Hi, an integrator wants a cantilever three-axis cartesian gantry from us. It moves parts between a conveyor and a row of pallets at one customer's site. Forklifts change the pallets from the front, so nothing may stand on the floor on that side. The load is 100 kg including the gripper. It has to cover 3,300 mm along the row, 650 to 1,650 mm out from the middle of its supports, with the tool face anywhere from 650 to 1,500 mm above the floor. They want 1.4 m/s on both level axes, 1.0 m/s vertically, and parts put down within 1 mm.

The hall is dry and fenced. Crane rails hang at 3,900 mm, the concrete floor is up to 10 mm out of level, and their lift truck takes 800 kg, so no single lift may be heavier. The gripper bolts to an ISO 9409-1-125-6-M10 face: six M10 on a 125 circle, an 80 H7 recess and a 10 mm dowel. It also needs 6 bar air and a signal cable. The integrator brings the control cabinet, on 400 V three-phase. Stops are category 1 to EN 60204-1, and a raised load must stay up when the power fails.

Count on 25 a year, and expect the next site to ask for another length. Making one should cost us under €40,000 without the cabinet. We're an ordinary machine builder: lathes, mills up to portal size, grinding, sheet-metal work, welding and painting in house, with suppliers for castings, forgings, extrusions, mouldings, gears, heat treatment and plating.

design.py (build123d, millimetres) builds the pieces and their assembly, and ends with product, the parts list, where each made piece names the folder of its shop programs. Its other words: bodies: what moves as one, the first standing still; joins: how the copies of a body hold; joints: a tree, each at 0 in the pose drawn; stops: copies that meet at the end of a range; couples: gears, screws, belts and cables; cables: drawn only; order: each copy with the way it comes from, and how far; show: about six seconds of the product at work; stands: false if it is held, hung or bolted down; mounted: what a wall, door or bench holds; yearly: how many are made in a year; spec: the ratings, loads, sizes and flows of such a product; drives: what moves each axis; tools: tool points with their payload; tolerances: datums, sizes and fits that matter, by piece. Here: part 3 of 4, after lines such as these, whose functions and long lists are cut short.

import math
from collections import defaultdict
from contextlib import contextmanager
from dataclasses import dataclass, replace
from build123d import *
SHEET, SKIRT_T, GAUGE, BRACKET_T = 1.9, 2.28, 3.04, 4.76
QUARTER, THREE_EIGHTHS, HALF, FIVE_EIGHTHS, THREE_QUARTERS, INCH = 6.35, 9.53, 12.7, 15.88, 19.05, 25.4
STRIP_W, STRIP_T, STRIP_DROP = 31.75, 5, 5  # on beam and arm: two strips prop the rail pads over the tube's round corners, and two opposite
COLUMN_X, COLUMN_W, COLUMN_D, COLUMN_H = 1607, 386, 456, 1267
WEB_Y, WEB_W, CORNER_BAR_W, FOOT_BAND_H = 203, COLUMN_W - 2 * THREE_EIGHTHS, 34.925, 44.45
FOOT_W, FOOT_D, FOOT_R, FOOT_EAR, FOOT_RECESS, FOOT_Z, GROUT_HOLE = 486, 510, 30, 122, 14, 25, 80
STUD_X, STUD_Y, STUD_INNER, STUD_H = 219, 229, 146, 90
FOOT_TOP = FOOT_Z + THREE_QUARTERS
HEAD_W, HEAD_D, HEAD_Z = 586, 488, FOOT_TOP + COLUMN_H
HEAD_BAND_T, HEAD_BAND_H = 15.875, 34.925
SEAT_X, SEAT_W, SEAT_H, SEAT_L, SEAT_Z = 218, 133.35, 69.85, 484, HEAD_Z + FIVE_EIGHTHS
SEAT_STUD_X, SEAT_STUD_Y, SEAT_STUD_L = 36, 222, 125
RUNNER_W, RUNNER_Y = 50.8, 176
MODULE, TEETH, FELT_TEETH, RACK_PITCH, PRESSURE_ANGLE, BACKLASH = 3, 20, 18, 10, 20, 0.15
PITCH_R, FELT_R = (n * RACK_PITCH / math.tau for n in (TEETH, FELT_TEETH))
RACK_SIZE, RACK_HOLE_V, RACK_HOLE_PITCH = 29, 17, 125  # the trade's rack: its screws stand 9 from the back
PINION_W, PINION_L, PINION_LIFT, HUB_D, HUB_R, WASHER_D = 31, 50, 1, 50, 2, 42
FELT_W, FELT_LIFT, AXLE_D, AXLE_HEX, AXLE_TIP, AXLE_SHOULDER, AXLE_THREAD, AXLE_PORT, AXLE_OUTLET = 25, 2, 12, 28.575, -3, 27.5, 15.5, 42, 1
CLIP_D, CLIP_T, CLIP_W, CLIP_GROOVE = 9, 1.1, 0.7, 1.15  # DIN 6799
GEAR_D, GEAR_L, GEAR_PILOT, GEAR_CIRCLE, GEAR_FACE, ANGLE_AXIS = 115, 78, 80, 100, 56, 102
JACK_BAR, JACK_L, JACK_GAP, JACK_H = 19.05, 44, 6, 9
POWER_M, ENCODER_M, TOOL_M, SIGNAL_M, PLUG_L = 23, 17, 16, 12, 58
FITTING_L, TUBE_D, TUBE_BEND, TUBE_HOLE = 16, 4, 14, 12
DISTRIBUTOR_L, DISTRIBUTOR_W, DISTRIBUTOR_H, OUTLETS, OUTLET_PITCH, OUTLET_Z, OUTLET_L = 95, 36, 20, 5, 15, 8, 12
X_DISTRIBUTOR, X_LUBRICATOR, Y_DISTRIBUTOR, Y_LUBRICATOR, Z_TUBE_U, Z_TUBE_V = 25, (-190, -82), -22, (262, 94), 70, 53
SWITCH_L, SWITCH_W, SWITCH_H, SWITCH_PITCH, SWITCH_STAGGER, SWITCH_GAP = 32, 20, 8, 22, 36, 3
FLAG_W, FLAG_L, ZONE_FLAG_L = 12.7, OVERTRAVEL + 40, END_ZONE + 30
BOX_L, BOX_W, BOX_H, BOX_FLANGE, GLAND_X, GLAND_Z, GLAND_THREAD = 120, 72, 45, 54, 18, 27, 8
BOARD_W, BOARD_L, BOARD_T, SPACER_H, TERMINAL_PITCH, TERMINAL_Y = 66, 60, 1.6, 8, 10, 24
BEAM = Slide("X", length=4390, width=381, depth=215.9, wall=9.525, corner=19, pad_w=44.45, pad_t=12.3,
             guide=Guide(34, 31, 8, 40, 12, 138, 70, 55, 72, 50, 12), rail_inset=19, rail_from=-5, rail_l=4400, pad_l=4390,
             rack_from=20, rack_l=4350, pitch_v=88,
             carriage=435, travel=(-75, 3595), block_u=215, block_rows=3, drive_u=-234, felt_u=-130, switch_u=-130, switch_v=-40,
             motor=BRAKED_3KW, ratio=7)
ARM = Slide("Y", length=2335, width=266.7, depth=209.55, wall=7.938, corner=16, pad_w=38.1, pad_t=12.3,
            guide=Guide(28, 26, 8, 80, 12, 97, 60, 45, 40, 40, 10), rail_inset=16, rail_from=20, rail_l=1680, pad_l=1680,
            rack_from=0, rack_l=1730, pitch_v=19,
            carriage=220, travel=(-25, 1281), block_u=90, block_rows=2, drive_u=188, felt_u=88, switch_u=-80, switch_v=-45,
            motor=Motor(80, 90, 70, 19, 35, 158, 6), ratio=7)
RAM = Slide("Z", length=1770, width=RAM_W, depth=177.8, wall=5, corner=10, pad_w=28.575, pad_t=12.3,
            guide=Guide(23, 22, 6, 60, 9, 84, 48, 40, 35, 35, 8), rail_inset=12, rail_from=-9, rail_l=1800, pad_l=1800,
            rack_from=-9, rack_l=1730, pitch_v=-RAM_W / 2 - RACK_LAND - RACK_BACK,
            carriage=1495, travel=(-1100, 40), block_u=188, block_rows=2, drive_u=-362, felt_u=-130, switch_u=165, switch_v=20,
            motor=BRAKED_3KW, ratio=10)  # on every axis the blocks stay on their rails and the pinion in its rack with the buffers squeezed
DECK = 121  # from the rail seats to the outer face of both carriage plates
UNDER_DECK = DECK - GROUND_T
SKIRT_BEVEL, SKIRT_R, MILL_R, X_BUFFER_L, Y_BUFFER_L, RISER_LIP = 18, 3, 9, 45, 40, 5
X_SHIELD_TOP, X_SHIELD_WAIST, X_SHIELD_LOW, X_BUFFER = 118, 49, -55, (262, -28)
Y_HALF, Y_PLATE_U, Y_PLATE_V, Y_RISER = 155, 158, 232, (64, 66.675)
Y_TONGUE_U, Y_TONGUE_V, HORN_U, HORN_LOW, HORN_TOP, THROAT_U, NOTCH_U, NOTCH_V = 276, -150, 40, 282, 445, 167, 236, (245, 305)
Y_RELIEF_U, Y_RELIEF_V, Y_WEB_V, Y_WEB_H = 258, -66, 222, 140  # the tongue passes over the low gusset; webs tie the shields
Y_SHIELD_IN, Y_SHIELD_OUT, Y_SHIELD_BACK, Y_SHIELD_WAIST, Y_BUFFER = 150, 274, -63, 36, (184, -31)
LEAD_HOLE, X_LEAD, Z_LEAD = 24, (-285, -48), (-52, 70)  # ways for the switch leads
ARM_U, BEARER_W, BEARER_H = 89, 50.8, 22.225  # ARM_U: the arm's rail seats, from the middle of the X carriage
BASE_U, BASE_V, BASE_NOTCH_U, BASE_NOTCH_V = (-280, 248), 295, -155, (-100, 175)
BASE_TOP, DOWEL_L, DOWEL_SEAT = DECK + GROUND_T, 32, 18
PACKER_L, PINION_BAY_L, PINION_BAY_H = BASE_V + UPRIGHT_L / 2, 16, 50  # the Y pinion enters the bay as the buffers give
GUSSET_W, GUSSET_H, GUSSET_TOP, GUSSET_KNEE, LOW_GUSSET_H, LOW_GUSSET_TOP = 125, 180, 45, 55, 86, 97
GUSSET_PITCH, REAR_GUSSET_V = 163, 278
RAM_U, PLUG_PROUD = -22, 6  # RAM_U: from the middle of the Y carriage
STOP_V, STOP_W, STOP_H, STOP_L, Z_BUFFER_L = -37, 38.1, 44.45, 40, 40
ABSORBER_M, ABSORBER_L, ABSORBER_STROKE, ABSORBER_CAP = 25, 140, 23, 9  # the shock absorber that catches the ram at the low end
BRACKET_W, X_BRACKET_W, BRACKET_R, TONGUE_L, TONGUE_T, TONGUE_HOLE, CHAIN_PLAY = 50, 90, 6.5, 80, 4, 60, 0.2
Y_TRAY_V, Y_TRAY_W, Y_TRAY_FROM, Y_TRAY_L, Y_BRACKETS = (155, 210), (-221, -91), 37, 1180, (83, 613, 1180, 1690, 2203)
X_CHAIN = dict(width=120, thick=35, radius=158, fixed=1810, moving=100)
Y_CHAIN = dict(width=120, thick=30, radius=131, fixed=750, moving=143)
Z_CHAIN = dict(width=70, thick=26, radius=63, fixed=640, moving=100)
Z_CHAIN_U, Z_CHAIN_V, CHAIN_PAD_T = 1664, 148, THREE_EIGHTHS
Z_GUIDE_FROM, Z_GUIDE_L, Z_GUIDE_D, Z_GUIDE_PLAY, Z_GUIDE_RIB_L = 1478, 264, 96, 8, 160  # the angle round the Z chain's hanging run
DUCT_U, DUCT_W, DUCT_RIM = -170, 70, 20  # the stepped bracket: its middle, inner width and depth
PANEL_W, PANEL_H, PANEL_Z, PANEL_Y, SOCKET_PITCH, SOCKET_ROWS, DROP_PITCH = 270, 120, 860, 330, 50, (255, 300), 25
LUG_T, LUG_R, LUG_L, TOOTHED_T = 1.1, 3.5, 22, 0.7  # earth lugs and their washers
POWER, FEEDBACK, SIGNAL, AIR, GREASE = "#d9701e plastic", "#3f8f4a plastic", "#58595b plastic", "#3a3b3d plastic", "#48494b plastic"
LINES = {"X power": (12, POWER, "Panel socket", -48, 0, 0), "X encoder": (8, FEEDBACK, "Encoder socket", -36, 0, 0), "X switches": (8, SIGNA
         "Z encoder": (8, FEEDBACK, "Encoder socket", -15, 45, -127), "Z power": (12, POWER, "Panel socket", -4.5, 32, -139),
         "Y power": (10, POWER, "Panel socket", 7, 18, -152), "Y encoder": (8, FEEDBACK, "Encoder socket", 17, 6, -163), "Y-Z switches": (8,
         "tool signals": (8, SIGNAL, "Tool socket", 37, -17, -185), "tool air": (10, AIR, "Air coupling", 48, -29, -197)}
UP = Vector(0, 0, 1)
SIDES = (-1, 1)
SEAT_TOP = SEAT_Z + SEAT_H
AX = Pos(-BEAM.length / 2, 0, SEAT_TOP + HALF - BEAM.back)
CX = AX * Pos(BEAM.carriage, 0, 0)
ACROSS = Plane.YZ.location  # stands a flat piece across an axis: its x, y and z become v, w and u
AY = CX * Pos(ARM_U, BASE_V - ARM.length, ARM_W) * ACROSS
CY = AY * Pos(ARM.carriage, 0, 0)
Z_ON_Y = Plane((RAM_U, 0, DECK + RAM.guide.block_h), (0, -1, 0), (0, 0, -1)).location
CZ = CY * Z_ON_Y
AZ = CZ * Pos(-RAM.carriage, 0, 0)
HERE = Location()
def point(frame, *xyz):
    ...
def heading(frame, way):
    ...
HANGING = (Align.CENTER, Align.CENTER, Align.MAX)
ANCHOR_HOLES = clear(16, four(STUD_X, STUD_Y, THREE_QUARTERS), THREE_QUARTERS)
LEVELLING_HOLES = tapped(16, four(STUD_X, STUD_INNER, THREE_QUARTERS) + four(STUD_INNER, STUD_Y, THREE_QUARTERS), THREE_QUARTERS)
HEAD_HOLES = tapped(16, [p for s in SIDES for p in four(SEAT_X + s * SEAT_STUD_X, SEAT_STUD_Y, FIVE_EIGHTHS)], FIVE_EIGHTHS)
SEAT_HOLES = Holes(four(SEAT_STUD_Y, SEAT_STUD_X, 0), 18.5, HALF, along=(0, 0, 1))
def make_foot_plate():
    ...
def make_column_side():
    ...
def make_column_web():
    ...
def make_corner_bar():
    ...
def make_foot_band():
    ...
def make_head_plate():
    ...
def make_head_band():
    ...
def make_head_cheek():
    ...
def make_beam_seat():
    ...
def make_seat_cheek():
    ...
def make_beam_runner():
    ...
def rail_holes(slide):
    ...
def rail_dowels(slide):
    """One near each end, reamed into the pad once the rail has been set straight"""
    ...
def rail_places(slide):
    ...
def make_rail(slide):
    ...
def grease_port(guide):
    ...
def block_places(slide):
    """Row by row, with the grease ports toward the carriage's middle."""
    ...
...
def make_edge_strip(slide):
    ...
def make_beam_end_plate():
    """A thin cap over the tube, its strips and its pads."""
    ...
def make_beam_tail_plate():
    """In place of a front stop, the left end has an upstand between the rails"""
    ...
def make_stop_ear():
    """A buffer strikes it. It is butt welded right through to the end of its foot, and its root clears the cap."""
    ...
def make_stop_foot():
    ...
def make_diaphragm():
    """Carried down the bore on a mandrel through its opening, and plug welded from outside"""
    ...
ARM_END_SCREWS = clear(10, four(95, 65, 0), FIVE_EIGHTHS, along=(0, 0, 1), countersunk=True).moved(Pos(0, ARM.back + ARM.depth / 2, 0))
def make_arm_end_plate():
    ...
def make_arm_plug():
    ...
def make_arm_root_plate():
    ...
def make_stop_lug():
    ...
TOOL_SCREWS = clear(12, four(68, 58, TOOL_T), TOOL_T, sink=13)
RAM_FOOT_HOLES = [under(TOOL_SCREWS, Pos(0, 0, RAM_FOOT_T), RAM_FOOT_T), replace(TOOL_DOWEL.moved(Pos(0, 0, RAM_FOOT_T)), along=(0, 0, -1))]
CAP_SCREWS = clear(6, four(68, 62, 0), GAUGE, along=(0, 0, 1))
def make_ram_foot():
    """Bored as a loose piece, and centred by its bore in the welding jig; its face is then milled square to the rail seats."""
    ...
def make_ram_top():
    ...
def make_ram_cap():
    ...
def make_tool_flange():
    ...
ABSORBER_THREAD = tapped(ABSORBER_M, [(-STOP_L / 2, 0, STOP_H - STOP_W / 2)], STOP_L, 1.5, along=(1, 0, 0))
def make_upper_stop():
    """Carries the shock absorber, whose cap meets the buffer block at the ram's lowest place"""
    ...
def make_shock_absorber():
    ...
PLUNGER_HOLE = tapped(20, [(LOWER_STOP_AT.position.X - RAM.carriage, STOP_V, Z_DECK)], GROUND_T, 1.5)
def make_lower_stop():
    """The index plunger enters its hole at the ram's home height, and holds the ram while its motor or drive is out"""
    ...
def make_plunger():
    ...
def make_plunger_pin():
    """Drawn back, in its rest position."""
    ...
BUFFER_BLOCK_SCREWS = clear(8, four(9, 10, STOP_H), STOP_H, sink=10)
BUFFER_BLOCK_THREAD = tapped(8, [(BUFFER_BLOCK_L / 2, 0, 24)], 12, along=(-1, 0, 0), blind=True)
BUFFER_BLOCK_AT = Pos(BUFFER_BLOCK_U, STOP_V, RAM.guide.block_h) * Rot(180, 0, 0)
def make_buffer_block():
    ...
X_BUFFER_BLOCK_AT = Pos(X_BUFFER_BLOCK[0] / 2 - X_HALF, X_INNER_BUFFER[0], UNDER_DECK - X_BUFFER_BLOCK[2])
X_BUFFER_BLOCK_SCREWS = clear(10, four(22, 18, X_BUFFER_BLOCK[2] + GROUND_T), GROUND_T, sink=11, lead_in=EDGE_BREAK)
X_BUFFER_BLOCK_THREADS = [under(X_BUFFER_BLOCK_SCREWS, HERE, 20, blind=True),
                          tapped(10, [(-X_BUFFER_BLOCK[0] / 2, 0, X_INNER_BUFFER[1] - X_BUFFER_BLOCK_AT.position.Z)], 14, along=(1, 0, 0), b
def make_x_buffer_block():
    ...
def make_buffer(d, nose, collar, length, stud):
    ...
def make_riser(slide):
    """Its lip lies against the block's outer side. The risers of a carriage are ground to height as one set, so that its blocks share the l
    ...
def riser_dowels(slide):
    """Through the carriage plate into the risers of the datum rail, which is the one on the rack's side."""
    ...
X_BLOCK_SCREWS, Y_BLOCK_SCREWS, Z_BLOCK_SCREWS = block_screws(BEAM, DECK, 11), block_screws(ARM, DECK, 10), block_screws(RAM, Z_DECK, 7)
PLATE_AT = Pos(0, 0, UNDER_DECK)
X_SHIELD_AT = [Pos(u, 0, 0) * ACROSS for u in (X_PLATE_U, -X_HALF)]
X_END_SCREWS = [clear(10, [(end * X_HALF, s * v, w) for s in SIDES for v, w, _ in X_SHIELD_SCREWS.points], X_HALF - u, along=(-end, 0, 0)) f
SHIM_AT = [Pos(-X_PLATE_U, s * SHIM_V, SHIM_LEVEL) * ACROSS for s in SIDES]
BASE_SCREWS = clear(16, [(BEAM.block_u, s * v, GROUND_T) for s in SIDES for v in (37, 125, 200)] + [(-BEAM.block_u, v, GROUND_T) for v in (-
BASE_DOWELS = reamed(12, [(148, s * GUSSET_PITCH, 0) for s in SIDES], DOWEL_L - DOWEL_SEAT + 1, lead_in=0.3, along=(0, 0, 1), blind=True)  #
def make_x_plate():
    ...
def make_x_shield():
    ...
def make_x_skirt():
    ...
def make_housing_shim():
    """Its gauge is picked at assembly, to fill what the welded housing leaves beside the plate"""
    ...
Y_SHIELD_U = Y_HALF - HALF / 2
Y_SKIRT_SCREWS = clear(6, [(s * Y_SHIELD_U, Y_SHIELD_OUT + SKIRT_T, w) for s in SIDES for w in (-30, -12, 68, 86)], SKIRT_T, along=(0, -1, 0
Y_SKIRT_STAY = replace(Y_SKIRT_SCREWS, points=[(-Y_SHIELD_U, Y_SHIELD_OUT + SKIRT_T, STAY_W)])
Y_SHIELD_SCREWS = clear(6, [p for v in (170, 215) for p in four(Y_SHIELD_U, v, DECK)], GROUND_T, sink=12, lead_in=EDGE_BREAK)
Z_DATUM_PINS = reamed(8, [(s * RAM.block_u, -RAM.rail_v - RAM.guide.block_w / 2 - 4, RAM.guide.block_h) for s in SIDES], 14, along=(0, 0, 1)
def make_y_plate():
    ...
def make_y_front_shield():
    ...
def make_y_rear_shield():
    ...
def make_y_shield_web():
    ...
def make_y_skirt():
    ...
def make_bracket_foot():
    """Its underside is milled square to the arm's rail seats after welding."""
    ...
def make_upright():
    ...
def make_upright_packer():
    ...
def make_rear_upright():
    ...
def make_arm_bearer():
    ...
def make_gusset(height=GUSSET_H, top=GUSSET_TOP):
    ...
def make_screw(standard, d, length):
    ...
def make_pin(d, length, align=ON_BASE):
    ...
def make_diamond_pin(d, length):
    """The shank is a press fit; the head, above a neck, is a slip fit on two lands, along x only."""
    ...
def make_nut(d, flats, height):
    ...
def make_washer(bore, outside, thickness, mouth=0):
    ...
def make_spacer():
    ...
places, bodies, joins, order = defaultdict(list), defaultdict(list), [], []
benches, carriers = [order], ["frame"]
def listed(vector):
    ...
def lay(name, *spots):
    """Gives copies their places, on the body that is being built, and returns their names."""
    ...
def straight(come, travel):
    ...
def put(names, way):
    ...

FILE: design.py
def fit(name, *spots, come=(0, 0, 1), travel=60):
    """Lays copies and puts them in one step; come is in the first copy's own axes."""
    return put(lay(name, *spots), straight(heading(spots[0], come), travel))


def mouths(at, holes, lift=0):
    return [at * Plane(Vector(p) + Vector(holes.along) * (holes.sink - lift), z_dir=-Vector(holes.along)).location for p in holes.points]


def fasten(name, holes, *frames, lift=0, travel=None):
    """A screw, or whatever else screws in, for each hole of the pieces that lie at frames."""
    return fit(name, *[spot for at in frames for spot in mouths(at, holes, lift)], travel=travel or int(name.rpartition("x")[2]) + holes.sink + 3)


def dowel(name, holes, at, *into, proud=0):
    """Drives a pin into each hole, until only so much of it stands out."""
    length = int(name.rpartition("x")[2])
    join("press", fasten(name, holes, at, lift=proud - length), *into)


def join(kind, these, *those):
    joins.extend([a, b, kind] for a in these for others in those for b in others)
    return these


@contextmanager
def on(body):
    carriers.append(body)
    yield
    carriers.pop()


@contextmanager
def aside(group, way):
    """What is built on the bench, and then brought in as one."""
    benches.append([])
    yield
    steps = benches.pop()
    benches[-1].append({"group": group, "steps": steps})
    put(["@" + group], way)

def build_column(name, at):
    fit("Anchor stud", *[at * Pos(x, y, STUD_H) for x, y, _ in ANCHOR_HOLES.points])
    foot_at, middle = at * Pos(0, 0, FOOT_Z), FOOT_TOP + COLUMN_H / 2
    turns = [at, at * Rot(0, 0, 180)]
    fasten("Lock nut M16", ANCHOR_HOLES, foot_at, lift=-THREE_QUARTERS - 8, travel=STUD_H)
    with aside(name, straight(UP, 100)):
        foot = fit("Foot plate", foot_at)
        sides = [join("weld", fit("Column side", turn * Plane((WEB_W / 2, 0, middle), (0, 0, 1), (1, 0, 0)).location), foot) for turn in turns]
        webs = []
        for turn, side in zip(turns, sides):
            face = turn * Plane((0, WEB_Y, middle), (0, 0, 1), (0, 1, 0)).location
            webs.append(join("weld", fit("Column web", face * Pos(0, 0, -QUARTER)), foot, *sides))
            join("weld", fit("Corner bar", *[face * Pos(0, s * (WEB_W - CORNER_BAR_W) / 2, 0) for s in SIDES]), webs[-1])
            join("weld", fit("Foot band", turn * Pos((COLUMN_W + QUARTER) / 2, 0, FOOT_TOP) * Rot(0, 0, 90), come=(0, -1, 0)), foot, side)
        head = join("weld", fit("Head plate", at * Pos(0, 0, HEAD_Z)), *sides, *webs)
        for turn in turns:
            band = join("weld", fit("Head band", turn * Pos(0, -(COLUMN_D + HEAD_BAND_T) / 2, HEAD_Z - HEAD_BAND_H), come=(0, -1, 0)), head)
            join("weld", fit("Head cheek", turn * Pos(0, -COLUMN_D / 2, HEAD_Z - HEAD_BAND_H) * Rot(90, 0, 0)), band, *sides)
        if at.position.X > 0:
            join("weld", fit("Panel post", *PANEL_POSTS) + fit("Connector panel", PANEL_AT, ROOF_AT, come=(0, 1, 0)), webs[0])
        fit("Levelling screw", *[at * Pos(x, y, STUD_H) for x, y, _ in LEVELLING_HOLES.points], travel=50)
        for x, y, z in LEVELLING_HOLES.points:
            put(lay("Lock nut M16", foot_at * Pos(x, y, z)), {"path": [[0, 0, 50], [x, y, 0]]})
    fasten("Washer M16", ANCHOR_HOLES, foot_at, travel=50)
    fasten("Nut M16", ANCHOR_HOLES, foot_at, lift=3, travel=50)
    fasten("Seat stud", HEAD_HOLES, at * Pos(0, 0, HEAD_Z), lift=SEAT_STUD_L - FIVE_EIGHTHS, travel=20)


def weld_flats(slide, at, tube):
    """Pads for rails and rack, the strips along the corners of beam and arm, and the switches' flags."""
    n, strips = slide.name, []
    pads = join("weld", fit(f"{n} rail pad", *[at * spot for spot in rail_pad(slide).places]), tube)
    if slide is not RAM:
        for s, pad in zip(SIDES, pads):
            strips += join("weld", fit(f"{n} edge strip", *[at * Pos(slide.length / 2, s * (slide.width + STRIP_T) / 2, w) for w in (slide.back, -STRIP_DROP - STRIP_W)], come=(0, s, 0)), tube)
            join("weld", strips[-1:], [pad])
    join("weld", fit(f"{n} rack pad", at * rack_pad(slide).places[0]), tube)
    for name, zone in (("Switch flag", False), ("Zone flag", True)):
        join("weld", fit(name, *[at * flag for flag in flag_places(slide, zone)]), tube)
    return strips


def fit_track(slide, at):
    """The rail beside the rack is set to a straightedge, and the other rail and the rack are clocked from it; each is screwed down and then pinned."""
    spots, rack = [at * rail for rail in rail_places(slide)], at * rack_place(slide)
    rails = fit(f"{slide.name} rail", *spots)
    fasten("Cap screw M6x25" if slide is RAM else "Cap screw M8x30", rail_holes(slide), *spots)
    for rail, spot in zip(rails, spots):
        join("press", fasten("Dowel 8x20", rail_dowels(slide), spot, lift=-slide.guide.height - 10, travel=slide.guide.height + 15), [rail])
    racks[slide.name] = fit(f"Rack {slide.rack_l}", rack)
    fasten("Cap screw M8x30", rack_holes(slide.rack_l), rack)
    dowel("Dowel 8x40", rack_dowels(slide.rack_l), rack, racks[slide.name])


def run_on_blocks(slide, carriage):
    """The blocks slide on over the rails' ends, the innermost pair first, and get their grease fittings."""
    spots = [carriage * at for at in block_places(slide)]
    for row in range(slide.block_rows)[::-1]:
        put(lay(f"{slide.name} block", *spots[2 * row:2 * row + 2]), straight(heading(carriage, (-1, 0, 0)), slide.carriage + slide.block_u + 100))
    for spot in spots:
        fasten("Grease fitting", grease_port(slide.guide), spot, travel=8)


def fit_risers(slide, carriage):
    for spot in block_places(slide):
        u, v, _ = spot.position
        fit(f"{slide.name} riser", carriage * Pos(u, v, slide.guide.block_h) * Rot(0, 0, 180 * (v < 0)))


def fit_greaser(carriage, distributor, spot):
    """The lubricator stands outside the carriage, and the distributor inside."""
    fit("Grease distributor", carriage * distributor)
    fasten("Cap screw M5x30", DISTRIBUTOR_SCREWS, carriage * distributor)
    fit("Grease fitting", carriage * Pos(*spot, UNDER_DECK) * Rot(180, 0, 0), travel=8)


def axle_place(slide):
    return Pos(slide.felt_u, slide.pitch_v - FELT_R, 0) * Rot(0, 0, 90 if slide is ARM else -90)


def fit_axle(slide, carriage):
    axle = carriage * axle_place(slide)
    fit("Z felt axle" if slide is RAM else "Felt axle", axle, come=(0, 0, -1), travel=20)
    fasten("Cap screw M8x30", axle_screw(slide), carriage)
    return axle


def fit_underside(slide, carriage, axle):
    """The rack's felt wheel and the three switches."""
    with on(f"{slide.name} felt"):
        fit("Felt pinion", carriage * in_mesh(slide, slide.felt_u, FELT_R, FELT_LIFT), come=(0, 0, -1), travel=35)
    fit("E-clip", axle * Pos(0, 0, CLIP_W), come=(-1, 0, 0), travel=20)
    _, tip, *_, port = axle_holes(UNDER_DECK)
    if slide is RAM:
        fasten("Lubricator", tip, axle, travel=12)
    else:
        fasten("Set screw M6x6", tip, axle)
        fasten("Grease fitting", port, axle, travel=8)
    at = carriage * switch_place(slide)
    fit("Z switch bracket" if slide is RAM else "Switch bracket", at, come=(0, 0, -1))
    fasten("Cap screw M5x12", switch_bracket(slide)[1], at)
    fit("Proximity switch", *[at * lane for lane in SWITCH_LANES], come=(0, 0, -1))
    fasten("Cap screw M3x8", SWITCH_SCREWS, *[at * lane for lane in SWITCH_LANES])


def motor_frame(slide, carriage):
    return carriage * drive_place(slide) * Pos(0, 0, GEAR_FACE) * motor_place(slide)


def fit_drive(slide, carriage, deck):
    name, at = slide.name, carriage * drive_place(slide)
    pinion, motor = carriage * in_mesh(slide, slide.drive_u, PITCH_R, drive_place(slide).position.Z + PINION_LIFT), motor_frame(slide, carriage)
    screwed_in = {"path": [listed(heading(at, move)) for move in ((0, 0, RACK_SIZE - 3), (0, -2.3, 0), (0, 0, deck))], "at": listed(at.position), "lead": -round(TEETH * RACK_PITCH / HELIX_SLOPE, 2)}
    with aside(f"{name} drive", screwed_in):
        gearbox = lay(f"{name} gearbox", at * Pos(0, 0, GEAR_FACE))
        with on(f"{name} rotor"):
            hub, rotor = lay(f"{name} gearbox input", motor), lay(f"{name} motor rotor", motor)
        with on(f"{name} pinion"):
            gearbox += lay(f"{name} gearbox output", pinion * Pos(0, 0, GEAR_FACE - PINION_LIFT))
        if slide is ARM:
            with on("Y sun"):
                gearbox += lay("Y gearbox sun", at * Pos(0, 0, GEAR_FACE))
        put(gearbox + hub, straight(heading(at, UP), 60))
        fit("Drive bell" if slide is BEAM else f"{name} drive bell", at, come=(0, 0, -1), travel=deck + 20)
        fasten("Cap screw M10x30", GEAR_SCREWS, at)
        with on(f"{name} pinion"):
            fit("Parallel key", pinion * Pos(0, 0, PINION_L / 2), come=(1, 0, 0), travel=10)
            fit("Pinion", pinion, come=(0, 0, -1))
            fit("Pinion washer", pinion * Pos(0, 0, -THREE_EIGHTHS), come=(0, 0, -1))
            fasten("Countersunk screw M12x30", WASHER_HOLE, pinion * Pos(0, 0, -THREE_EIGHTHS))
        put(lay(f"{name} motor", motor) + join("clamp", rotor, hub), straight(heading(motor, UP), 60))
        fasten("Cap screw M6x25" if slide is ARM else "Cap screw M8x30", motor_screws(slide.motor), motor)
        with on(f"{name} rotor"):
            fasten("Cap screw M6x25", CLAMP_SCREW, motor, travel=90)
        fasten("Set screw M12x12", key_hole(slide.motor), motor)
    fasten("Washer M10", bell_screws(slide, deck), at, travel=10)
    fasten("Cap screw M10x30", bell_screws(slide, deck), at, lift=2)
    jack = at * jack_place(deck)
    fit("Jack block", jack, travel=20)
    fasten("Cap screw M6x25", JACK_SCREWS, jack)
    fasten("Set screw M8x35", JACK_THREAD, jack, lift=35 - JACK_BAR - JACK_GAP, travel=28)
    fasten("Lock nut M8", JACK_THREAD, jack, travel=12)
    for plug, socket in zip(("Encoder plug", "Motor plug"), socket_places(slide.motor)):
        fit(plug, motor * socket, travel=15)


def fit_box(at, glands):
    fit("Junction box", at)
    fasten("Cap screw M5x12", BOX_SCREWS, at)
    for name, spot in zip(glands, mouths(at, LEAD_GLANDS) + mouths(at, TRUNK_GLAND)):
        fit(name, spot, travel=GLAND_THREAD + 2)
    fasten("Board spacer", SPACER_HOLES, at, travel=50)
    fit("Switch board", at * Pos(0, 0, BOARD_Z))
    fasten("Cap screw M3x8", BOARD_HOLES, at * Pos(0, 0, BOARD_Z))
    fit("Box cover", at * Rot(0, 0, 90))
    fasten("Button screw M4x8", COVER_SCREWS, at * Rot(0, 0, 90))


def fit_tray(names, bracket, at, lengths, brackets, screws, screw):
    """Where there are two lengths, they share the middle bracket."""
    with aside(names[-1], straight(heading(at, -Vector(screws.along)), 60)):
        come, share, holders = (0, 0, -1) if at is AX else (0, -1, 0), len(brackets) // len(lengths) + 1, []
        for k, (name, length) in enumerate(zip(names, lengths)):
            tray = join("weld", fit(name, at * length, come=-Vector(come)), holders[-1:])
            holders = fit(bracket, *[at * b for b in brackets[k * share:(k + 1) * share]], come=come)
            join("weld", tray, holders)
        if at is AZ:
            join("weld", fit("Chain pad", AZ * Z_CHAIN_AT * CHAIN_PAD_AT), ["Z tray-1"])
    fasten(screw, screws, *[at * b for b in brackets])


racks = {}
PANEL_AT = Pos(COLUMN_X, 0, PANEL_Z)
ROOF_AT = PANEL_AT * Pos(0, 0, PANEL_H) * Rot(0, 180, 0)
PANEL_COVER_AT = PANEL_AT * Plane((0, WEB_Y, PANEL_H / 2), (0, 0, 1), (0, 1, 0)).location
PANEL_POSTS = [PANEL_COVER_AT * Pos(x, y, 0) for x, y, _ in PANEL_COVER_SCREWS.points]
REAR_UPRIGHT_AT = CX * Pos(ARM_U + ARM.back - HALF, 0, BASE_TOP) * ACROSS

# The frame
build_column("left column", Pos(-COLUMN_X, 0, 0))
build_column("right column", Pos(COLUMN_X, 0, 0))
SEATS = [Pos(i * COLUMN_X + j * SEAT_X, 0, SEAT_TOP) * Rot(180, 0, 90) for i in SIDES for j in SIDES]
with aside("beam", straight(UP, 130)):
    beam = fit("Beam tube", AX)
    for u in sorted(DIAPHRAGM_U, key=lambda u: abs(u - BEAM.length / 2)):
        way = 1 if u > BEAM.length / 2 else -1
        join("weld", fit("Diaphragm", AX * Pos(u, 0, BEAM_MIDDLE) * ACROSS, come=(0, 0, way), travel=min(u, BEAM.length - u) + 20), beam)
    weld_flats(BEAM, AX, beam)
    join("weld", fit("Beam tail plate", AX * Pos(-HALF, 0, 0) * ACROSS, come=(0, 0, -1)) + fit("Beam end plate", AX * Pos(BEAM.length, 0, 0) * ACROSS), beam)
    for column, seats in zip(SIDES, (SEATS[:2], SEATS[2:])):
        runners = join("weld", fit("Beam runner", *[Pos(column * COLUMN_X, s * RUNNER_Y, SEAT_TOP) for s in SIDES], come=(0, 0, -1)), beam)
        for seat in seats:
            channel = join("weld", fit("Beam seat", seat), runners)
            for s in SIDES:
                join("weld", fit("Seat cheek", *[seat * Plane((end * SEAT_L / 2, s * SEAT_W / 2, SEAT_H / 2), (-end, 0, 0), (0, s, 0)).location for end in SIDES]), channel)
fasten("Washer M16", SEAT_HOLES, *SEATS, travel=45)
fasten("Nut M16", SEAT_HOLES, *SEATS, lift=3, travel=45)
fit_track(BEAM, AX)
for name, foot_at, ear_at in zip(("front stop", "rear stop", "tail stop"), STOP_FOOT_AT, STOP_EAR_AT):
    with aside(name, straight(heading(foot_at, UP), 40)):
        join("weld", fit("Stop foot", AX * foot_at), put(lay("Stop ear", AX * ear_at), straight(heading(foot_at, (1, 0, 0)), 30)))
    fasten("Cap screw M10x30", STOP_SCREWS, AX * foot_at)
fit_tray(("X tray", "X anchor tray"), "X tray bracket", AX, X_TRAY_AT[:2], X_BRACKET_AT[0], X_BRACKET_SCREWS, "Button screw M6x16")
fit_tray(("X tray", "X feed tray"), "X tray bracket", AX, X_TRAY_AT[2:], X_BRACKET_AT[1], X_BRACKET_SCREWS, "Button screw M6x16")
join("snap", fit("X edge trim", AX * X_TRAY_AT[-1] * X_TRAY_WINDOW[0]), ["X feed tray-1"])
PANEL_SOCKETS = mouths(PANEL_AT, PANEL_HOLES)
for (d, _, socket, *_), mouth in zip(LINES.values(), PANEL_SOCKETS):
    fit(socket, mouth, travel=20)
    fit("Power gland" if d > 10 else "Cable gland", Pos(0, 0, PANEL_H) * mouth * Rot(180, 0, 0), travel=GLAND_THREAD + 2)
fit("Panel cover", PANEL_COVER_AT, travel=POST_L)
fasten("Button screw M5x10", PANEL_COVER_SCREWS, PANEL_COVER_AT)
EARTH_LUGS = [at * Plane(PANEL_EARTH.points[0], (0, 1, 0), (0, 0, -1)).location for at in (ROOF_AT, PANEL_AT)] + [AX * Plane(BEAM_EARTH.points[0], (0, 0, -1), (0, 1, 0)).location]
for lug in EARTH_LUGS:
    fit("Earth lug", lug)
    fit("Toothed washer", lug * Pos(0, 0, LUG_T))
    fit("Button screw M6x8", lug * Pos(0, 0, LUG_T + TOOTHED_T))
fit("X chain end", AX * X_CHAIN_AT)
fasten("Countersunk screw M5x12", chain_screws(X_CHAIN, -1), AX * X_CHAIN_AT)

# The X carriage with the arm
with on("arm"):
    run_on_blocks(BEAM, CX)
    fit_risers(BEAM, CX)
    with aside("X carriage", straight(UP, 150)):
        x_plate = fit("X plate", CX * PLATE_AT)
        fit_greaser(CX, X_DISTRIBUTOR_AT, X_LUBRICATOR)
        fit_underside(BEAM, CX, fit_axle(BEAM, CX))
        fit("X buffer block", CX * X_BUFFER_BLOCK_AT, come=(0, 0, -1))
        fasten("Cap screw M10x30", X_BUFFER_BLOCK_SCREWS, CX * X_BUFFER_BLOCK_AT)
    dowel("Dowel 8x40", riser_dowels(BEAM), CX, x_plate)
    fasten("Cap screw M8x65", X_BLOCK_SCREWS, CX)
    for name, side in (("rear housing", CX), ("front housing", CX * Rot(0, 0, 180))):
        with aside(name, straight(heading(side, (0, 1, 0)), 170)):
            join("weld", fit("X skirt", side), fit("X shield", *[side * at for at in X_SHIELD_AT], come=(-1, 0, 0), travel=100))
            if side is CX:
                fit("X buffer", side * X_SHIELD_AT[0] * Pos(*X_BUFFER, THREE_QUARTERS), travel=15)
            fit("X buffer", side * X_SHIELD_AT[1] * Pos(*X_BUFFER, 0) * Rot(180, 0, 0), travel=15)
    fasten("Button screw M10x35", X_END_SCREWS[1], CX)
    fit("Housing shim", *[CX * at for at in SHIM_AT], come=(0, 1, 0), travel=30)
    fasten("Button screw M10x35", X_END_SCREWS[0], CX)
    fasten("X buffer", X_BUFFER_BLOCK_THREADS[1], CX * X_BUFFER_BLOCK_AT, travel=15)
    fit_drive(BEAM, CX, DECK)
    fit("X chain", AX * X_CHAIN_AT)
    for name, (u, v, _) in zip(("Dowel 12x32", "Diamond pin"), BASE_DOWELS.points):
        join("press", fit(name, CX * Pos(u, v, DECK - DOWEL_SEAT)), x_plate)
    with aside("arm", straight(UP, 300)):
        base = CX * Pos(ARM_U, 0, BASE_TOP)
        arm = fit("Arm tube", AY)
        join("weld", fit("Arm plug", AY * Pos(0, 0, ARM.back + ARM.depth / 2) * ACROSS, come=(0, 0, -1)), arm)
        join("weld", fit("Arm root plate", AY * Pos(ARM.length, 0, ARM.back + ARM.depth / 2) * ACROSS), arm)
        strips = weld_flats(ARM, AY, arm)
        lug_u = ARM.carriage + ARM.travel[1] + Y_HALF + Y_BUFFER_L + THREE_QUARTERS / 2
        for turn, strip in ((0, strips[3:]), (180, strips[1:2])):
            join("weld", fit("Stop lug", AY * Pos(lug_u, 0, 0) * Rot(0, 0, turn) * Pos(-THREE_QUARTERS / 2, 0, 0) * ACROSS, come=(1, 0, 0)), arm, strip)
        packers = join("weld", fit("Upright packer", *[AY * Pos(ARM.length - PACKER_L / 2, s * (ARM.width - ARM.pad_w) / 2, -ARM.pad_t) for s in SIDES]), arm)
        bearers = join("weld", fit("Arm bearer", *[base * Pos(ARM.back / 2, s * (BASE_V - BEARER_W), 0) for s in SIDES], come=(0, 0, -1)), strips[:2])
        foot = join("weld", fit("Bracket foot", CX * Pos(0, 0, DECK), come=(0, 0, -1)), bearers)
        face = base * Pos(HALF - ARM.pad_t, 0, 0)
        upright = join("weld", fit("Upright", face * ACROSS), foot, packers)
        rear = join("weld", fit("Rear upright", REAR_UPRIGHT_AT, come=(0, 0, -1)), foot, arm)
        standing = Pos(0, FIVE_EIGHTHS / 2, 0) * Rot(90, 0, 0)
        gussets = [face * Pos(INCH, (k - 1.5) * GUSSET_PITCH, 0) * standing for k in range(4)]
        join("weld", fit("Low gusset", gussets[0], come=(1, 1, 0)) + fit("Gusset", *gussets[1:], come=(1, 1, 0)), foot, upright)
        join("weld", fit("Gusset", *[base * Pos(ARM.back - HALF, s * REAR_GUSSET_V, 0) * Rot(0, 0, 180) * standing for s in SIDES], come=(1, 1, 0)), foot, rear)
        join("weld", fit("X chain arm", AX * X_CHAIN_ARM_AT, come=(0, 1, 0)), ["Gusset-5"])
    fasten("Cap screw M16x35", BASE_SCREWS, CX * Pos(0, 0, DECK))
    fasten("Button screw M5x10", chain_screws(X_CHAIN, 1), AX * X_CHAIN_AT)
    fit_box(REAR_UPRIGHT_AT * X_BOX, ("Lead gland", "Blanking plug", "Cable gland"))
    fasten("Lubricator", feed_hole(X_LUBRICATOR), CX, travel=12)
    fit_track(ARM, AY)

# The Y-Z carriage
with on("carriage"):
    run_on_blocks(ARM, CY)
    fit_risers(ARM, CY)
    with on("arm"):
        fit("Arm end plate", AY * Pos(-FIVE_EIGHTHS, 0, 0) * ACROSS, come=(0, 0, -1))
        fasten("Countersunk screw M10x30", ARM_END_SCREWS, AY * Pos(-FIVE_EIGHTHS, 0, 0) * ACROSS)
    with aside("Y carriage", straight(heading(CY, UP), 220)):
        y_plate = fit("Y plate", CY * PLATE_AT)
        dowel("Dowel 8x20", Z_DATUM_PINS, CZ, y_plate, proud=7)
        with aside("Y housing", straight(heading(CY, -UP), 60)):
            front = fit("Y front shield", CY * Pos(-Y_HALF, 0, 0) * ACROSS)
            for turn, s in zip((0, 180), (1, -1)):
                web = join("weld", fit("Y shield web", CY * Plane((0, s * Y_WEB_V, (Y_SHIELD_BACK + UNDER_DECK) / 2), (1, 0, 0), (0, s, 0)).location), front)
                join("weld", fit("Y rear shield", CY * Pos(Y_SHIELD_U, 0, 0) * Rot(0, 0, turn) * Pos(-HALF / 2, 0, 0) * ACROSS, come=(1, 0, 0)), web)
        fasten("Cap screw M6x25", Y_SHIELD_SCREWS, CY)
        for turn in (0, 180):
            fit("Y buffer", *[CY * Rot(0, 0, turn) * Pos(Y_HALF, 0, 0) * ACROSS * Pos(s * Y_BUFFER[0], Y_BUFFER[1], 0) for s in SIDES], travel=15)
        z_axle = fit_axle(RAM, CZ)
        fit_greaser(CY, Y_DISTRIBUTOR_AT, Y_LUBRICATOR)
        fit_underside(ARM, CY, fit_axle(ARM, CY))
        fit_box(CY * PLATE_AT * Y_BOX, ("Lead gland", "Lead gland", "Cable gland"))
        plunger = mouths(CZ, PLUNGER_HOLE)[0]
        put(lay("Index plunger", plunger) + lay("Index plunger pin", plunger), straight(heading(plunger, UP), 30))
    dowel("Dowel 8x40", riser_dowels(ARM), CY, y_plate)
    fasten("Cap screw M8x75", Y_BLOCK_SCREWS, CY)
    fit_drive(ARM, CY, Y_DECK)
    fit_underside(RAM, CZ, z_axle)
    fasten("Lubricator", feed_hole(Y_LUBRICATOR), CY, travel=12)
    fit("Buffer block", CZ * BUFFER_BLOCK_AT)
    fasten("Cap screw M8x50", BUFFER_BLOCK_SCREWS, CZ * BUFFER_BLOCK_AT)
    fasten("Z buffer", BUFFER_BLOCK_THREAD, CZ * BUFFER_BLOCK_AT, travel=15)

# The ram comes in from the side with its blocks on its rails, so that they are screwed to the plate as they run
with on("ram"):
    with aside("ram", straight(heading(CY, UP), 120)):
        ram = fit("Ram tube", AZ)
        foot = join("weld", fit("Ram foot", AZ * RAM_FOOT_AT), ram)
        join("weld", fit("Ram top", AZ * RAM_TOP_AT, come=(0, 0, -1)) + fit("Upper stop", AZ * UPPER_STOP_AT) + fit("Lower stop", AZ * LOWER_STOP_AT), ram)
        weld_flats(RAM, AZ, ram)
        fasten("Shock absorber", ABSORBER_THREAD, AZ * UPPER_STOP_AT, lift=ABSORBER_L - STOP_L - Z_BUFFER_L, travel=90)
        fasten("Lock nut M25", ABSORBER_THREAD, AZ * UPPER_STOP_AT, travel=70)
        fit_track(RAM, AZ)
        with on("carriage"):
            run_on_blocks(RAM, CZ)
        for name, spot in zip(("Tool socket", "Air coupling", "Cable gland", "Cable gland"), mouths(AZ, TOOL_OUTLETS) + mouths(AZ, RAM_ENTRY)):
            fit(name, spot, travel=20)
    with on("carriage"):
        fasten("Cap screw M6x25", Z_BLOCK_SCREWS, CZ)
    dowel("Dowel 8x20", RAM_FOOT_HOLES[1], AZ * RAM_FOOT_AT, foot, proud=10)
    fit("Tool flange", AZ * TOOL_AT)
    fasten("Cap screw M12x30", TOOL_SCREWS, AZ * TOOL_AT)
    fit("Ram cap", AZ * RAM_TOP_AT * Pos(0, 0, -GAUGE), come=(0, 0, -1))
    fasten("Button screw M6x16", CAP_SCREWS, AZ * RAM_TOP_AT * Pos(0, 0, -GAUGE))

# The skirts, the arm's tray, the Z drive, the stepped bracket and its chains
with on("carriage"):
    for side, come, travel in ((CY, (-1, 0, 0), 320), (CY * Rot(0, 0, 180), (0, 1, 0), 70)):
        fit("Y skirt", side, come=come, travel=travel)
        fasten("Button screw M6x16", Y_SKIRT_SCREWS, side)
    with on("arm"):
        fit_tray(("Y tray", "Y feed tray"), "Y tray bracket", AY, Y_TRAY_AT, Y_BRACKET_AT, Y_BRACKET_SCREWS, "Button screw M6x16")
        join("snap", fit("Y edge trim", AY * Y_TRAY_AT[-1] * Y_TRAY_WINDOW[0]), ["Y feed tray-1"])
        fit("Y chain end", AY * Y_CHAIN_AT)
        fasten("Countersunk screw M5x12", chain_screws(Y_CHAIN, -1), AY * Y_CHAIN_AT)
    fit_drive(RAM, CZ, Z_DECK)
    fit("Y chain", AY * Y_CHAIN_AT)
    duct = CY * DUCT_AT
    with aside("stepped bracket", straight(heading(CY, UP), 350)):
        webs = fit("Duct lower web", duct) + fit("Duct upper web", duct, come=(0, 1, 0))
        rib = join("weld", fit("Z guide rib", AZ * Z_GUIDE_RIB_AT, come=(0, -1, 0)), webs[:1])
        cheeks = [join("weld", fit("Duct cheek", duct * Pos(s * (DUCT_W + GAUGE) / 2 - GAUGE / 2, 0, 0) * ACROSS, come=(0, 0, s)), webs) for s in SIDES]
        join("weld", fit("Chain plate", duct * CHAIN_PLATE_AT), *cheeks)
        join("weld", fit("Z chain guide", AZ * Z_GUIDE_AT, come=(0, 0, -1)), rib)
    fasten("Button screw M6x16", LOWER_WEB_SCREW, duct, travel=180)
    fasten("Button screw M6x16", UPPER_WEB_SCREW, duct)
    put(lay("Duct stay", *mouths(CY, Y_SKIRT_STAY)), straight(heading(CY, (-1, 0, 0)), 80))
    fasten("Cap screw M6x40", STAY_SCREW, duct)
    fasten("Button screw M5x10", chain_screws(Y_CHAIN, 1), AY * Y_CHAIN_AT)
    fit("Z chain", AZ * Z_CHAIN_AT, come=(0, 0, -1), travel=Z_GUIDE_D + 20)
    fasten("Button screw M5x10", chain_screws(Z_CHAIN, 1), AZ * Z_CHAIN_AT)
with on("ram"):
    fit_tray(("Z tray",), "Z tray bracket", AZ, [Z_TRAY_AT], Z_BRACKET_AT, Z_BRACKET_SCREWS, "Cap screw M5x12")
    fit("Z chain end", AZ * Z_CHAIN_AT, come=(1, 0, 0))
    fasten("Countersunk screw M5x12", chain_screws(Z_CHAIN, -1), AZ * Z_CHAIN_AT)
    join("snap", fasten("Grommet", Z_TRAY_EXITS, AZ * Z_TRAY_AT, travel=8), ["Z tray-1"])


# ================================================================ cables
def cable(d, finish, *legs):
    """Runs through the corners of each (body, corners), rounding them to a little over three diameters, or to the radius that a corner brings."""
    corners = [(body, *(c if isinstance(c, tuple) else (c, 3.15 * d))) for body, leg in legs for c in leg]
    ways = [(b[1] - a[1]).normalized() for a, b in zip(corners, corners[1:])]
    through = [(*corners[0][:2], ways[0])]
    for (body, corner, radius), before, after in zip(corners[1:], ways, ways[1:]):
        reach = radius * math.tan(math.radians(before.get_angle(after)) / 2)
        for spot, way in ((corner - before * reach, before), (corner + after * reach, after)):
            if (spot - through[-1][1]).length > 1:
                through.append((body, spot, way))
    through.append((*corners[-1][:2], ways[-1]))
    return {"d": d, "finish": finish, "through": [[body, listed(spot), listed(way)] for body, spot, way in through]}


def through_chain(chain, at, lane, fixed_body, moving_body):
    r = chain["radius"]
    return [(fixed_body, [point(at, chain["fixed"], lane, -r)]), (moving_body, [(point(at, -r, lane, s * r), r) for s in SIDES])]


def into_plug(slide, carriage, power, *back):
    """The corners, at these distances behind a motor's plug, and the plug's end."""
    plug = motor_frame(slide, carriage) * socket_places(slide.motor)[power]
    return [point(plug, 0, 0, PLUG_L + distance) for distance in (*back, 0)]


def into_box(at, above):
    return [point(at, 0, y, z) for y, z in ((above, GLAND_Z), (50, GLAND_Z), (35, BOARD_Z + 7), (TERMINAL_Y + 3, BOARD_Z + 7))]


X_BOX_AT, Y_BOX_AT = REAR_UPRIGHT_AT * X_BOX, CY * PLATE_AT * Y_BOX
X_LOOP, Y_LOOP, Z_LOOP = AX * X_CHAIN_AT, AY * Y_CHAIN_AT, AZ * Z_CHAIN_AT
OVER_SKIRT = (DUCT_SHELF + Y_SHIELD_OUT + SKIRT_T) / 2  # v of the cables that lie on the Y carriage
PAST_STAY = 113  # how far they slant along u to clear the stay
PAST_FELT = (210, 230)  # u at which the Y motor's encoder and power cables pass the felt wheel of Z


def to_the_tool(name, u):
    """Down the duct, through the Z chain, out of the tray, and down inside the ram."""
    k = name == "tool air"
    lane, run, over_guide = -20 * k, Z_CHAIN["radius"], Z_GUIDE_FROM - 18
    duct = [point(CY, u, v, w) for v, w in ((DUCT_TOP - Y_CHAIN["thick"] / 2, DUCT_NECK + 18), (DUCT_SHELF + 13, DUCT_KNEE + 11), (DUCT_SHELF + 13, DECK + 16),
                                            (DUCT_STEP + 49, DECK + 16), (DUCT_STEP + 5, DUCT_LEG + 21), (DUCT_STEP - 45, DUCT_LEG + 12), (RAM.carriage - over_guide, DUCT_LEG + 12))]
    exit_u, entry_v, _ = RAM_ENTRY.points[k]
    exit_w, (socket_u, socket_v, socket_w) = Z_TRAY_EXITS.points[k][2], TOOL_OUTLETS.points[k]
    ram = [point(AZ, *p) for p in ((exit_u, Z_CHAIN_V - lane, exit_w), (exit_u, entry_v, exit_w), (exit_u, entry_v, socket_w),
                                   (socket_u, 0, socket_w), (socket_u, socket_v + 9, socket_w))]
    chain = [(body, corners[::-1]) for body, corners in through_chain(Z_CHAIN, Z_LOOP, lane, "ram", "carriage")[::-1]]
    return [("carriage", duct + [point(Z_LOOP, Z_CHAIN_U - over_guide, lane, run)]), *chain, ("ram", ram)]


def trunk(name):
    d, sheath, _, x_lane, y_lane, u = LINES[name]
    k, x_run, y_run = list(LINES).index(name), X_CHAIN["radius"], Y_CHAIN["radius"]
    drop = COLUMN_X + (k - 4.5) * DROP_PITCH - X_LOOP.position.X
    legs = [("frame", [point(PANEL_SOCKETS[k], 0, 0, -9), point(PANEL_SOCKETS[k], 0, 0, -PANEL_H - 70), point(X_LOOP, drop, x_lane, -x_run - 110), point(X_LOOP, drop, x_lane, -x_run)]),
            *through_chain(X_CHAIN, X_LOOP, x_lane, "frame", "arm")]
    out = point(X_LOOP, X_CHAIN["moving"] + TONGUE_L + (32 if name.startswith("X") else 50), x_lane, x_run)
    if name == "X switches":
        end = into_box(X_BOX_AT, 140)
        return cable(d, sheath, *legs, ("arm", [out, out + UP * 100, Vector(end[0].X, out.Y, end[0].Z), *end]))
    if name.startswith("X"):
        end = into_plug(BEAM, CX, name == "X power", 42 if name == "X power" else 65)
        return cable(d, sheath, *legs, ("arm", [out, Vector(out.X, out.Y, end[0].Z), Vector(end[0].X, out.Y, end[0].Z), *end]))
    low, w = point(Y_LOOP, 0, y_lane, -y_run), sum(Y_TRAY_W) / 2 - y_lane
    high, rise = DUCT_TOP - Y_CHAIN["thick"] / 2, point(AY * Y_TRAY_AT[-1] * Y_TRAY_WINDOW[0], 4, 0, 0).Y
    legs += [("arm", [Vector(low.X, out.Y, out.Z), Vector(low.X, rise, out.Z + 150), Vector(low.X, rise, low.Z)]),
             *through_chain(Y_CHAIN, Y_LOOP, y_lane, "arm", "carriage"), ("carriage", [point(CY, u, high, w)])]
    if name.startswith("tool"):
        return cable(d, sheath, *legs, *to_the_tool(name, u))
    if name == "Y-Z switches":
        end = into_box(Y_BOX_AT, OVER_SKIRT - Y_BOX.position.Y)
    elif name.startswith("Z"):
        plug = into_plug(RAM, CZ, name == "Z power")[0]
        end = [Vector(plug.X, plug.Y, CY.position.Z + OVER_SKIRT), plug]
    else:
        power = name == "Y power"
        edge, level = Y_TONGUE_U - 24 + 12 * power, DECK + 26 - 14 * power
        end = [point(CY, *p) for p in ((edge, OVER_SKIRT, 50 - 13 * power), (edge, OVER_SKIRT, level), (edge, 235, level), (PAST_FELT[power], 170 - 15 * power, level))] + into_plug(ARM, CY, power, 14)
    under_duct = [point(CY, u, high, DUCT_NECK - 19), point(CY, u, OVER_SKIRT, DUCT_KNEE - 20)]
    return cable(d, sheath, *legs, ("carriage", [*under_duct, Vector(end[0].X, under_duct[1].Y + PAST_STAY, end[0].Z), *end]))


def switch_leads(slide, carriage, body, box, gland):
    leads = []
    for k, (lane, way) in enumerate(zip(SWITCH_LANES, LEAD_WAYS)):
        switch, apart = switch_place(slide) * lane, 5 * (k - 1)
        start, turn = (point(switch, 0, -SWITCH_L / 2 - run, -SWITCH_H / 2) for run in (0, lane.position.Y + SWITCH_STAGGER + 22 + apart))
        terminal = (3 * gland + k - 2.5) * TERMINAL_PITCH
        mouth = mouths(box, LEAD_GLANDS)[gland]
        end = [point(mouth, way.X, way.Y, 44 + apart), point(mouth, way.X, way.Y, -GLAND_THREAD - 5), point(box, terminal, -TERMINAL_Y - 10, BOARD_Z + 7), point(box, terminal, -TERMINAL_Y - 2, BOARD_Z + 5)]
        between = {"X": [point(CX, turn.X, turn.Y, 78), point(CX, X_LEAD[0], X_LEAD[1] - apart, 78), point(CX, X_LEAD[0], X_LEAD[1] - apart, BASE_TOP + 20)],
                   "Y": [point(CY, turn.X, turn.Y, 62), point(CY, turn.X, 66 - apart, 62)],
                   "Z": [point(CY, Z_LEAD[0] + apart, Z_LEAD[1], DECK + RAM.guide.block_h - start.Z), point(CY, Z_LEAD[0] + apart, Z_LEAD[1], 77 + apart)]}[slide.name]
        leads.append(cable(4, SIGNAL, (body, [point(carriage, *start), point(carriage, *turn), *between, *end])))
    return leads


def grease_tubes(slide, carriage, body, distributor, lubricator):
    """From the lubricator to the distributor, and from there to each block and to the felt wheel. On the arm's carriage four more pass through the plate to the ram's blocks."""
    level, mouth, inside = UNDER_DECK - OUTLET_Z, DISTRIBUTOR_W / 2 + OUTLET_L, FITTING_L - 4

    def outlet(k, side, turn):
        u = distributor.position.X + outlet_x(k)
        return [(u, side * turn, level), (u, side * (mouth - 4), level)]

    def fitting(at):
        return [tuple(point(at, 0, 0, z)) for z in (inside, FITTING_L + TUBE_BEND)]

    def block_fittings(axis, frame):
        return [fitting(mouths(frame * at, grease_port(axis.guide))[0]) for at in block_places(axis)]

    feed = [(*lubricator, UNDER_DECK - inside), *({"X": [(*lubricator, 64), (-50, lubricator[1], 64)], "Y": [(*lubricator, 45), (110, 35, 45)]}[slide.name])]
    tubes = [feed + [tuple(point(distributor, DISTRIBUTOR_L / 2 + OUTLET_L + run, 0, OUTLET_Z)) for run in (25, -4)]]
    for k, (start, turn) in enumerate(block_fittings(slide, HERE)):
        side = SIDES[k % 2]
        number = k // 2 + 1 if slide is BEAM or side < 0 else 2 * (k // 2) + 1
        tubes.append([start, turn, (*turn[:2], level), *outlet(number, side, 64)])
    start, turn = fitting(mouths(axle_place(slide), axle_holes(UNDER_DECK)[-1])[0])
    if slide is BEAM:
        tubes.append([start, turn, (*turn[:2], level), *outlet(0, 1, mouth + TUBE_BEND)])
    else:
        tubes.append([start, turn, (turn[0], -mouth - TUBE_BEND, level - 15), *outlet(OUTLETS - 1, -1, mouth + TUBE_BEND)])
        for start, turn in block_fittings(RAM, Z_ON_Y):
            across, side = (math.copysign(1, x) for x in (start[0] - RAM_U, start[1]))
            hole = (RAM_U + across * Z_TUBE_U, side * Z_TUBE_V)
            tubes.append([start, turn, (*hole, start[2]), (*hole, level), *outlet(0 if across < 0 else OUTLETS - 1 - (side < 0), side, Z_TUBE_V)])
    return [cable(TUBE_D, GREASE, (body, [point(carriage, *p) for p in tube])) for tube in tubes]


def earth_strap():
    """Bridges the painted joint between the right column and the beam."""
    panel, _, beam = EARTH_LUGS
    out, down = point(panel, LUG_L + 22, 0, LUG_R), point(beam, LUG_L + 25, 0, LUG_R)
    return cable(6, "#9bbf30 plastic", ("frame", [point(panel, LUG_L, 0, LUG_R), out, Vector(out.X, out.Y, down.Z - 110), down, point(beam, LUG_L, 0, LUG_R)]))


def copies(name, piece):
    return [at * piece for at in places[name]]


if __name__ == "__main__":
    assembly = Compound(children=[
        *copies("Foot plate", make_foot_plate()),  # Foot plate
        *copies("Column side", make_column_side()),  # Column side
        *copies("Column web", make_column_web()),  # Column web
        *copies("Corner bar", make_corner_bar()),  # Corner bar
        *copies("Foot band", make_foot_band()),  # Foot band
        *copies("Head plate", make_head_plate()),  # Head plate
        *copies("Head band", make_head_band()),  # Head band
        *copies("Head cheek", make_head_cheek()),  # Head cheek
        *copies("Connector panel", make_connector_panel()),  # Connector panel
        *copies("Panel post", make_panel_post()),  # Panel post
        *copies("Panel cover", make_panel_cover()),  # Panel cover
        *copies("Beam seat", make_beam_seat()),  # Beam seat
        *copies("Seat cheek", make_seat_cheek()),  # Seat cheek
        *copies("Beam runner", make_beam_runner()),  # Beam runner
        *copies("Beam tube", make_tube(BEAM)),  # Beam tube
        *copies("Diaphragm", make_diaphragm()),  # Diaphragm
        *copies("Beam end plate", make_beam_end_plate()),  # Beam end plate
        *copies("Beam tail plate", make_beam_tail_plate()),  # Beam tail plate
        *copies("Stop ear", make_stop_ear()),  # Stop ear
        *copies("Stop foot", make_stop_foot()),  # Stop foot
        *copies("X rail pad", make_pad(rail_pad(BEAM))),  # X rail pad
        *copies("X rack pad", make_pad(rack_pad(BEAM))),  # X rack pad
        *copies("X edge strip", make_edge_strip(BEAM)),  # X edge strip
        *copies("Y rail pad", make_pad(rail_pad(ARM))),  # Y rail pad
        *copies("Y rack pad", make_pad(rack_pad(ARM))),  # Y rack pad
        *copies("Y edge strip", make_edge_strip(ARM)),  # Y edge strip
        *copies("Z rail pad", make_pad(rail_pad(RAM))),  # Z rail pad
        *copies("Z rack pad", make_pad(rack_pad(RAM))),  # Z rack pad
        *copies("X tray", make_x_tray()),  # X tray
        *copies("X anchor tray", make_x_anchor_tray()),  # X anchor tray
        *copies("X feed tray", make_x_feed_tray()),  # X feed tray
        *copies("X tray bracket", make_x_tray_bracket()),  # X tray bracket
        *copies("X plate", make_x_plate()),  # X plate
        *copies("X shield", make_x_shield()),  # X shield
        *copies("X skirt", make_x_skirt()),  # X skirt
        *copies("Housing shim", make_housing_shim()),  # Housing shim
        *copies("X buffer block", make_x_buffer_block()),  # X buffer block
        *copies("Bracket foot", make_bracket_foot()),  # Bracket foot
        *copies("Upright", make_upright()),  # Upright
        *copies("Upright packer", make_upright_packer()),  # Upright packer
        *copies("Rear upright", make_rear_upright()),  # Rear upright
        *copies("Gusset", make_gusset()),  # Gusset
        *copies("Arm bearer", make_arm_bearer()),  # Arm bearer
        *copies("X chain arm", make_x_chain_arm()),  # X chain arm
        *copies("Arm plug", make_arm_plug()),  # Arm plug
        *copies("Arm root plate", make_arm_root_plate()),  # Arm root plate
        *copies("Arm end plate", make_arm_end_plate()),  # Arm end plate
        *copies("Stop lug", make_stop_lug()),  # Stop lug
        *copies("Y tray", make_y_tray()),  # Y tray
        *copies("Y feed tray", make_y_feed_tray()),  # Y feed tray
        *copies("Y tray bracket", make_y_tray_bracket()),  # Y tray bracket
        *copies("Y plate", make_y_plate()),  # Y plate
        *copies("Y front shield", make_y_front_shield()),  # Y front shield
        *copies("Y rear shield", make_y_rear_shield()),  # Y rear shield
        *copies("Y shield web", make_y_shield_web()),  # Y shield web
        *copies("Y skirt", make_y_skirt()),  # Y skirt
        *copies("Buffer block", make_buffer_block()),  # Buffer block
        *copies("Duct cheek", make_duct_cheek()),  # Duct cheek
        *copies("Duct lower web", make_duct_lower_web()),  # Duct lower web
        *copies("Duct upper web", make_duct_upper_web()),  # Duct upper web
        *copies("Chain plate", make_chain_plate()),  # Chain plate
        *copies("Chain pad", make_chain_pad()),  # Chain pad
        *copies("Duct stay", make_duct_stay()),  # Duct stay
        *copies("Z chain guide", make_z_chain_guide()),  # Z chain guide
        *copies("Z guide rib", make_z_guide_rib()),  # Z guide rib
        *copies("Ram foot", make_ram_foot()),  # Ram foot
        *copies("Ram top", make_ram_top()),  # Ram top
        *copies("Ram cap", make_ram_cap()),  # Ram cap
        *copies("Upper stop", make_upper_stop()),  # Upper stop
        *copies("Lower stop", make_lower_stop()),  # Lower stop
        *copies("Tool flange", make_tool_flange()),  # Tool flange
        *copies("Z tray", make_z_tray()),  # Z tray
        *copies("Z tray bracket", make_z_tray_bracket()),  # Z tray bracket
        *copies("Pinion", make_pinion()),  # Pinion
        *copies("Pinion washer", make_pinion_washer()),  # Pinion washer
        *copies("Jack block", make_jack_block()),  # Jack block
        *copies("Junction box", make_junction_box()),  # Junction box
        *copies("Box cover", make_box_cover()),  # Box cover
        *copies("Switch board", make_switch_board()),  # Switch board
        *copies("Low gusset", make_gusset(LOW_GUSSET_H, LOW_GUSSET_TOP)),  # Low gusset
        *copies("Arm tube", make_tube(ARM)),  # Arm tube
        *copies("Ram tube", make_tube(RAM)),  # Ram tube
        *copies("X riser", make_riser(BEAM)),  # X riser
        *copies("Y riser", make_riser(ARM)),  # Y riser
        *copies("Drive bell", make_bell(BEAM, DECK)),  # Drive bell
        *copies("Y drive bell", make_bell(ARM, Y_DECK)),  # Y drive bell
        *copies("Z drive bell", make_bell(RAM, Z_DECK)),  # Z drive bell
        *copies("Felt axle", make_felt_axle(UNDER_DECK)),  # Felt axle
        *copies("Z felt axle", make_felt_axle(RAM.guide.block_h)),  # Z felt axle
        *copies("Switch bracket", make_switch_bracket(BEAM)),  # Switch bracket
        *copies("Z switch bracket", make_switch_bracket(RAM)),  # Z switch bracket
        *copies("Switch flag", make_flag(FLAG_L)),  # Switch flag
        *copies("Zone flag", make_flag(ZONE_FLAG_L)),  # Zone flag
        *copies("X rail", make_rail(BEAM)),  # X rail
        *copies("X block", make_block(BEAM.guide)),  # X block
        *copies("X gearbox", make_gearbox(BEAM)),  # X gearbox
        *copies("X gearbox input", make_gearbox_input(BEAM)),  # X gearbox input
        *copies("X gearbox output", make_gearbox_output(BEAM)),  # X gearbox output
        *copies("X motor", make_motor(BEAM.motor)),  # X motor
        *copies("X motor rotor", make_rotor(BEAM.motor)),  # X motor rotor
        *copies("X chain", make_chain(X_CHAIN)),  # X chain
        *copies("X chain end", make_chain_end(X_CHAIN)),  # X chain end
        *copies("Y rail", make_rail(ARM)),  # Y rail
        *copies("Y block", make_block(ARM.guide)),  # Y block
        *copies("Y gearbox", make_y_gearbox()),  # Y gearbox
        *copies("Y gearbox input", make_gearbox_input(ARM)),  # Y gearbox input
        *copies("Y gearbox sun", make_y_gearbox_sun()),  # Y gearbox sun
        *copies("Y gearbox output", make_gearbox_output(ARM)),  # Y gearbox output
        *copies("Y motor", make_y_motor()),  # Y motor
        *copies("Y motor rotor", make_rotor(ARM.motor)),  # Y motor rotor
        *copies("Y chain", make_chain(Y_CHAIN)),  # Y chain
        *copies("Y chain end", make_chain_end(Y_CHAIN)),  # Y chain end
        *copies("Z rail", make_rail(RAM)),  # Z rail
        *copies("Z block", make_block(RAM.guide)),  # Z block
        *copies("Z gearbox", make_gearbox(RAM)),  # Z gearbox
        *copies("Z gearbox input", make_gearbox_input(RAM)),  # Z gearbox input
        *copies("Z gearbox output", make_gearbox_output(RAM)),  # Z gearbox output
        *copies("Z motor", make_motor(RAM.motor)),  # Z motor
        *copies("Z motor rotor", make_rotor(RAM.motor)),  # Z motor rotor
        *copies("Z chain", make_chain(Z_CHAIN)),  # Z chain
        *copies("Z chain end", make_chain_end(Z_CHAIN)),  # Z chain end
        *copies("Rack 4350", make_rack(BEAM.rack_l)),  # Rack 4350
        *copies("Rack 1730", make_rack(ARM.rack_l)),  # Rack 1730
        *copies("X buffer", make_buffer(70, 44, 18, X_BUFFER_L, 10)),  # X buffer
        *copies("Y buffer", make_buffer(62, 46, 25, Y_BUFFER_L, 10)),  # Y buffer
        *copies("Z buffer", make_buffer(40, 34, 25, Z_BUFFER_L, 8)),  # Z buffer
        *copies("Shock absorber", make_shock_absorber()),  # Shock absorber
        *copies("Lock nut M25", make_nut(ABSORBER_M, 30, 8)),  # Lock nut M25
        *copies("Felt pinion", make_felt_pinion()),  # Felt pinion
        *copies("Lubricator", make_lubricator()),  # Lubricator
        *copies("Grease distributor", make_distributor()),  # Grease distributor
        *copies("Grease fitting", make_grease_fitting()),  # Grease fitting
        *copies("Index plunger", make_plunger()),  # Index plunger
        *copies("Index plunger pin", make_plunger_pin()),  # Index plunger pin
        *copies("Parallel key", make_key()),  # Parallel key
        *copies("Proximity switch", make_switch()),  # Proximity switch
        *copies("Motor plug", make_plug(POWER_M)),  # Motor plug
        *copies("Encoder plug", make_plug(ENCODER_M)),  # Encoder plug
        *copies("Panel socket", make_bulkhead(POWER_M)),  # Panel socket
        *copies("Encoder socket", make_bulkhead(ENCODER_M)),  # Encoder socket
        *copies("Signal socket", make_bulkhead(SIGNAL_M)),  # Signal socket
        *copies("Tool socket", make_bulkhead(TOOL_M)),  # Tool socket
        *copies("Air coupling", make_bulkhead(21)),  # Air coupling
        *copies("Cable gland", make_gland([((0, 0), 10.5)])),  # Cable gland
        *copies("Power gland", make_gland([((0, 0), 12.5)])),  # Power gland
        *copies("Lead gland", make_gland([(way, 4.5) for way in LEAD_WAYS])),  # Lead gland
        *copies("Blanking plug", make_gland([])),  # Blanking plug
        *copies("Grommet", make_grommet()),  # Grommet
        *copies("X edge trim", make_edge_trim(X_TRAY_WINDOW)),  # X edge trim
        *copies("Y edge trim", make_edge_trim(Y_TRAY_WINDOW)),  # Y edge trim
        *copies("Earth lug", make_earth_lug()),  # Earth lug
        *copies("Toothed washer", make_washer(6.4, 11, TOOTHED_T)),  # Toothed washer
        *copies("Board spacer", make_spacer()),  # Board spacer
        *copies("Anchor stud", make_pin(16, STUD_H, HANGING)),  # Anchor stud

        *copies("Seat stud", make_pin(16, SEAT_STUD_L, HANGING)),  # Seat stud
        *copies("Levelling screw", make_screw("ISO4026", 16, STUD_H)),  # Levelling screw
        *copies("Nut M16", make_nut(16, 24, 14.8)),  # Nut M16
        *copies("Lock nut M16", make_nut(16, 24, 8)),  # Lock nut M16
        *copies("Lock nut M8", make_nut(8, 13, 4)),  # Lock nut M8
        *copies("Washer M16", make_washer(17, 30, 3)),  # Washer M16
        *copies("Washer M10", make_washer(10.5, 20, 2)),  # Washer M10
        *copies("E-clip", make_washer(CLIP_D, 18.5, CLIP_T, 7.6)),  # E-clip
        *copies("Dowel 12x32", make_pin(12, DOWEL_L)),  # Dowel 12x32
        *copies("Diamond pin", make_diamond_pin(12, DOWEL_L)),  # Diamond pin
        *copies("Dowel 8x20", make_pin(8, 20)),  # Dowel 8x20
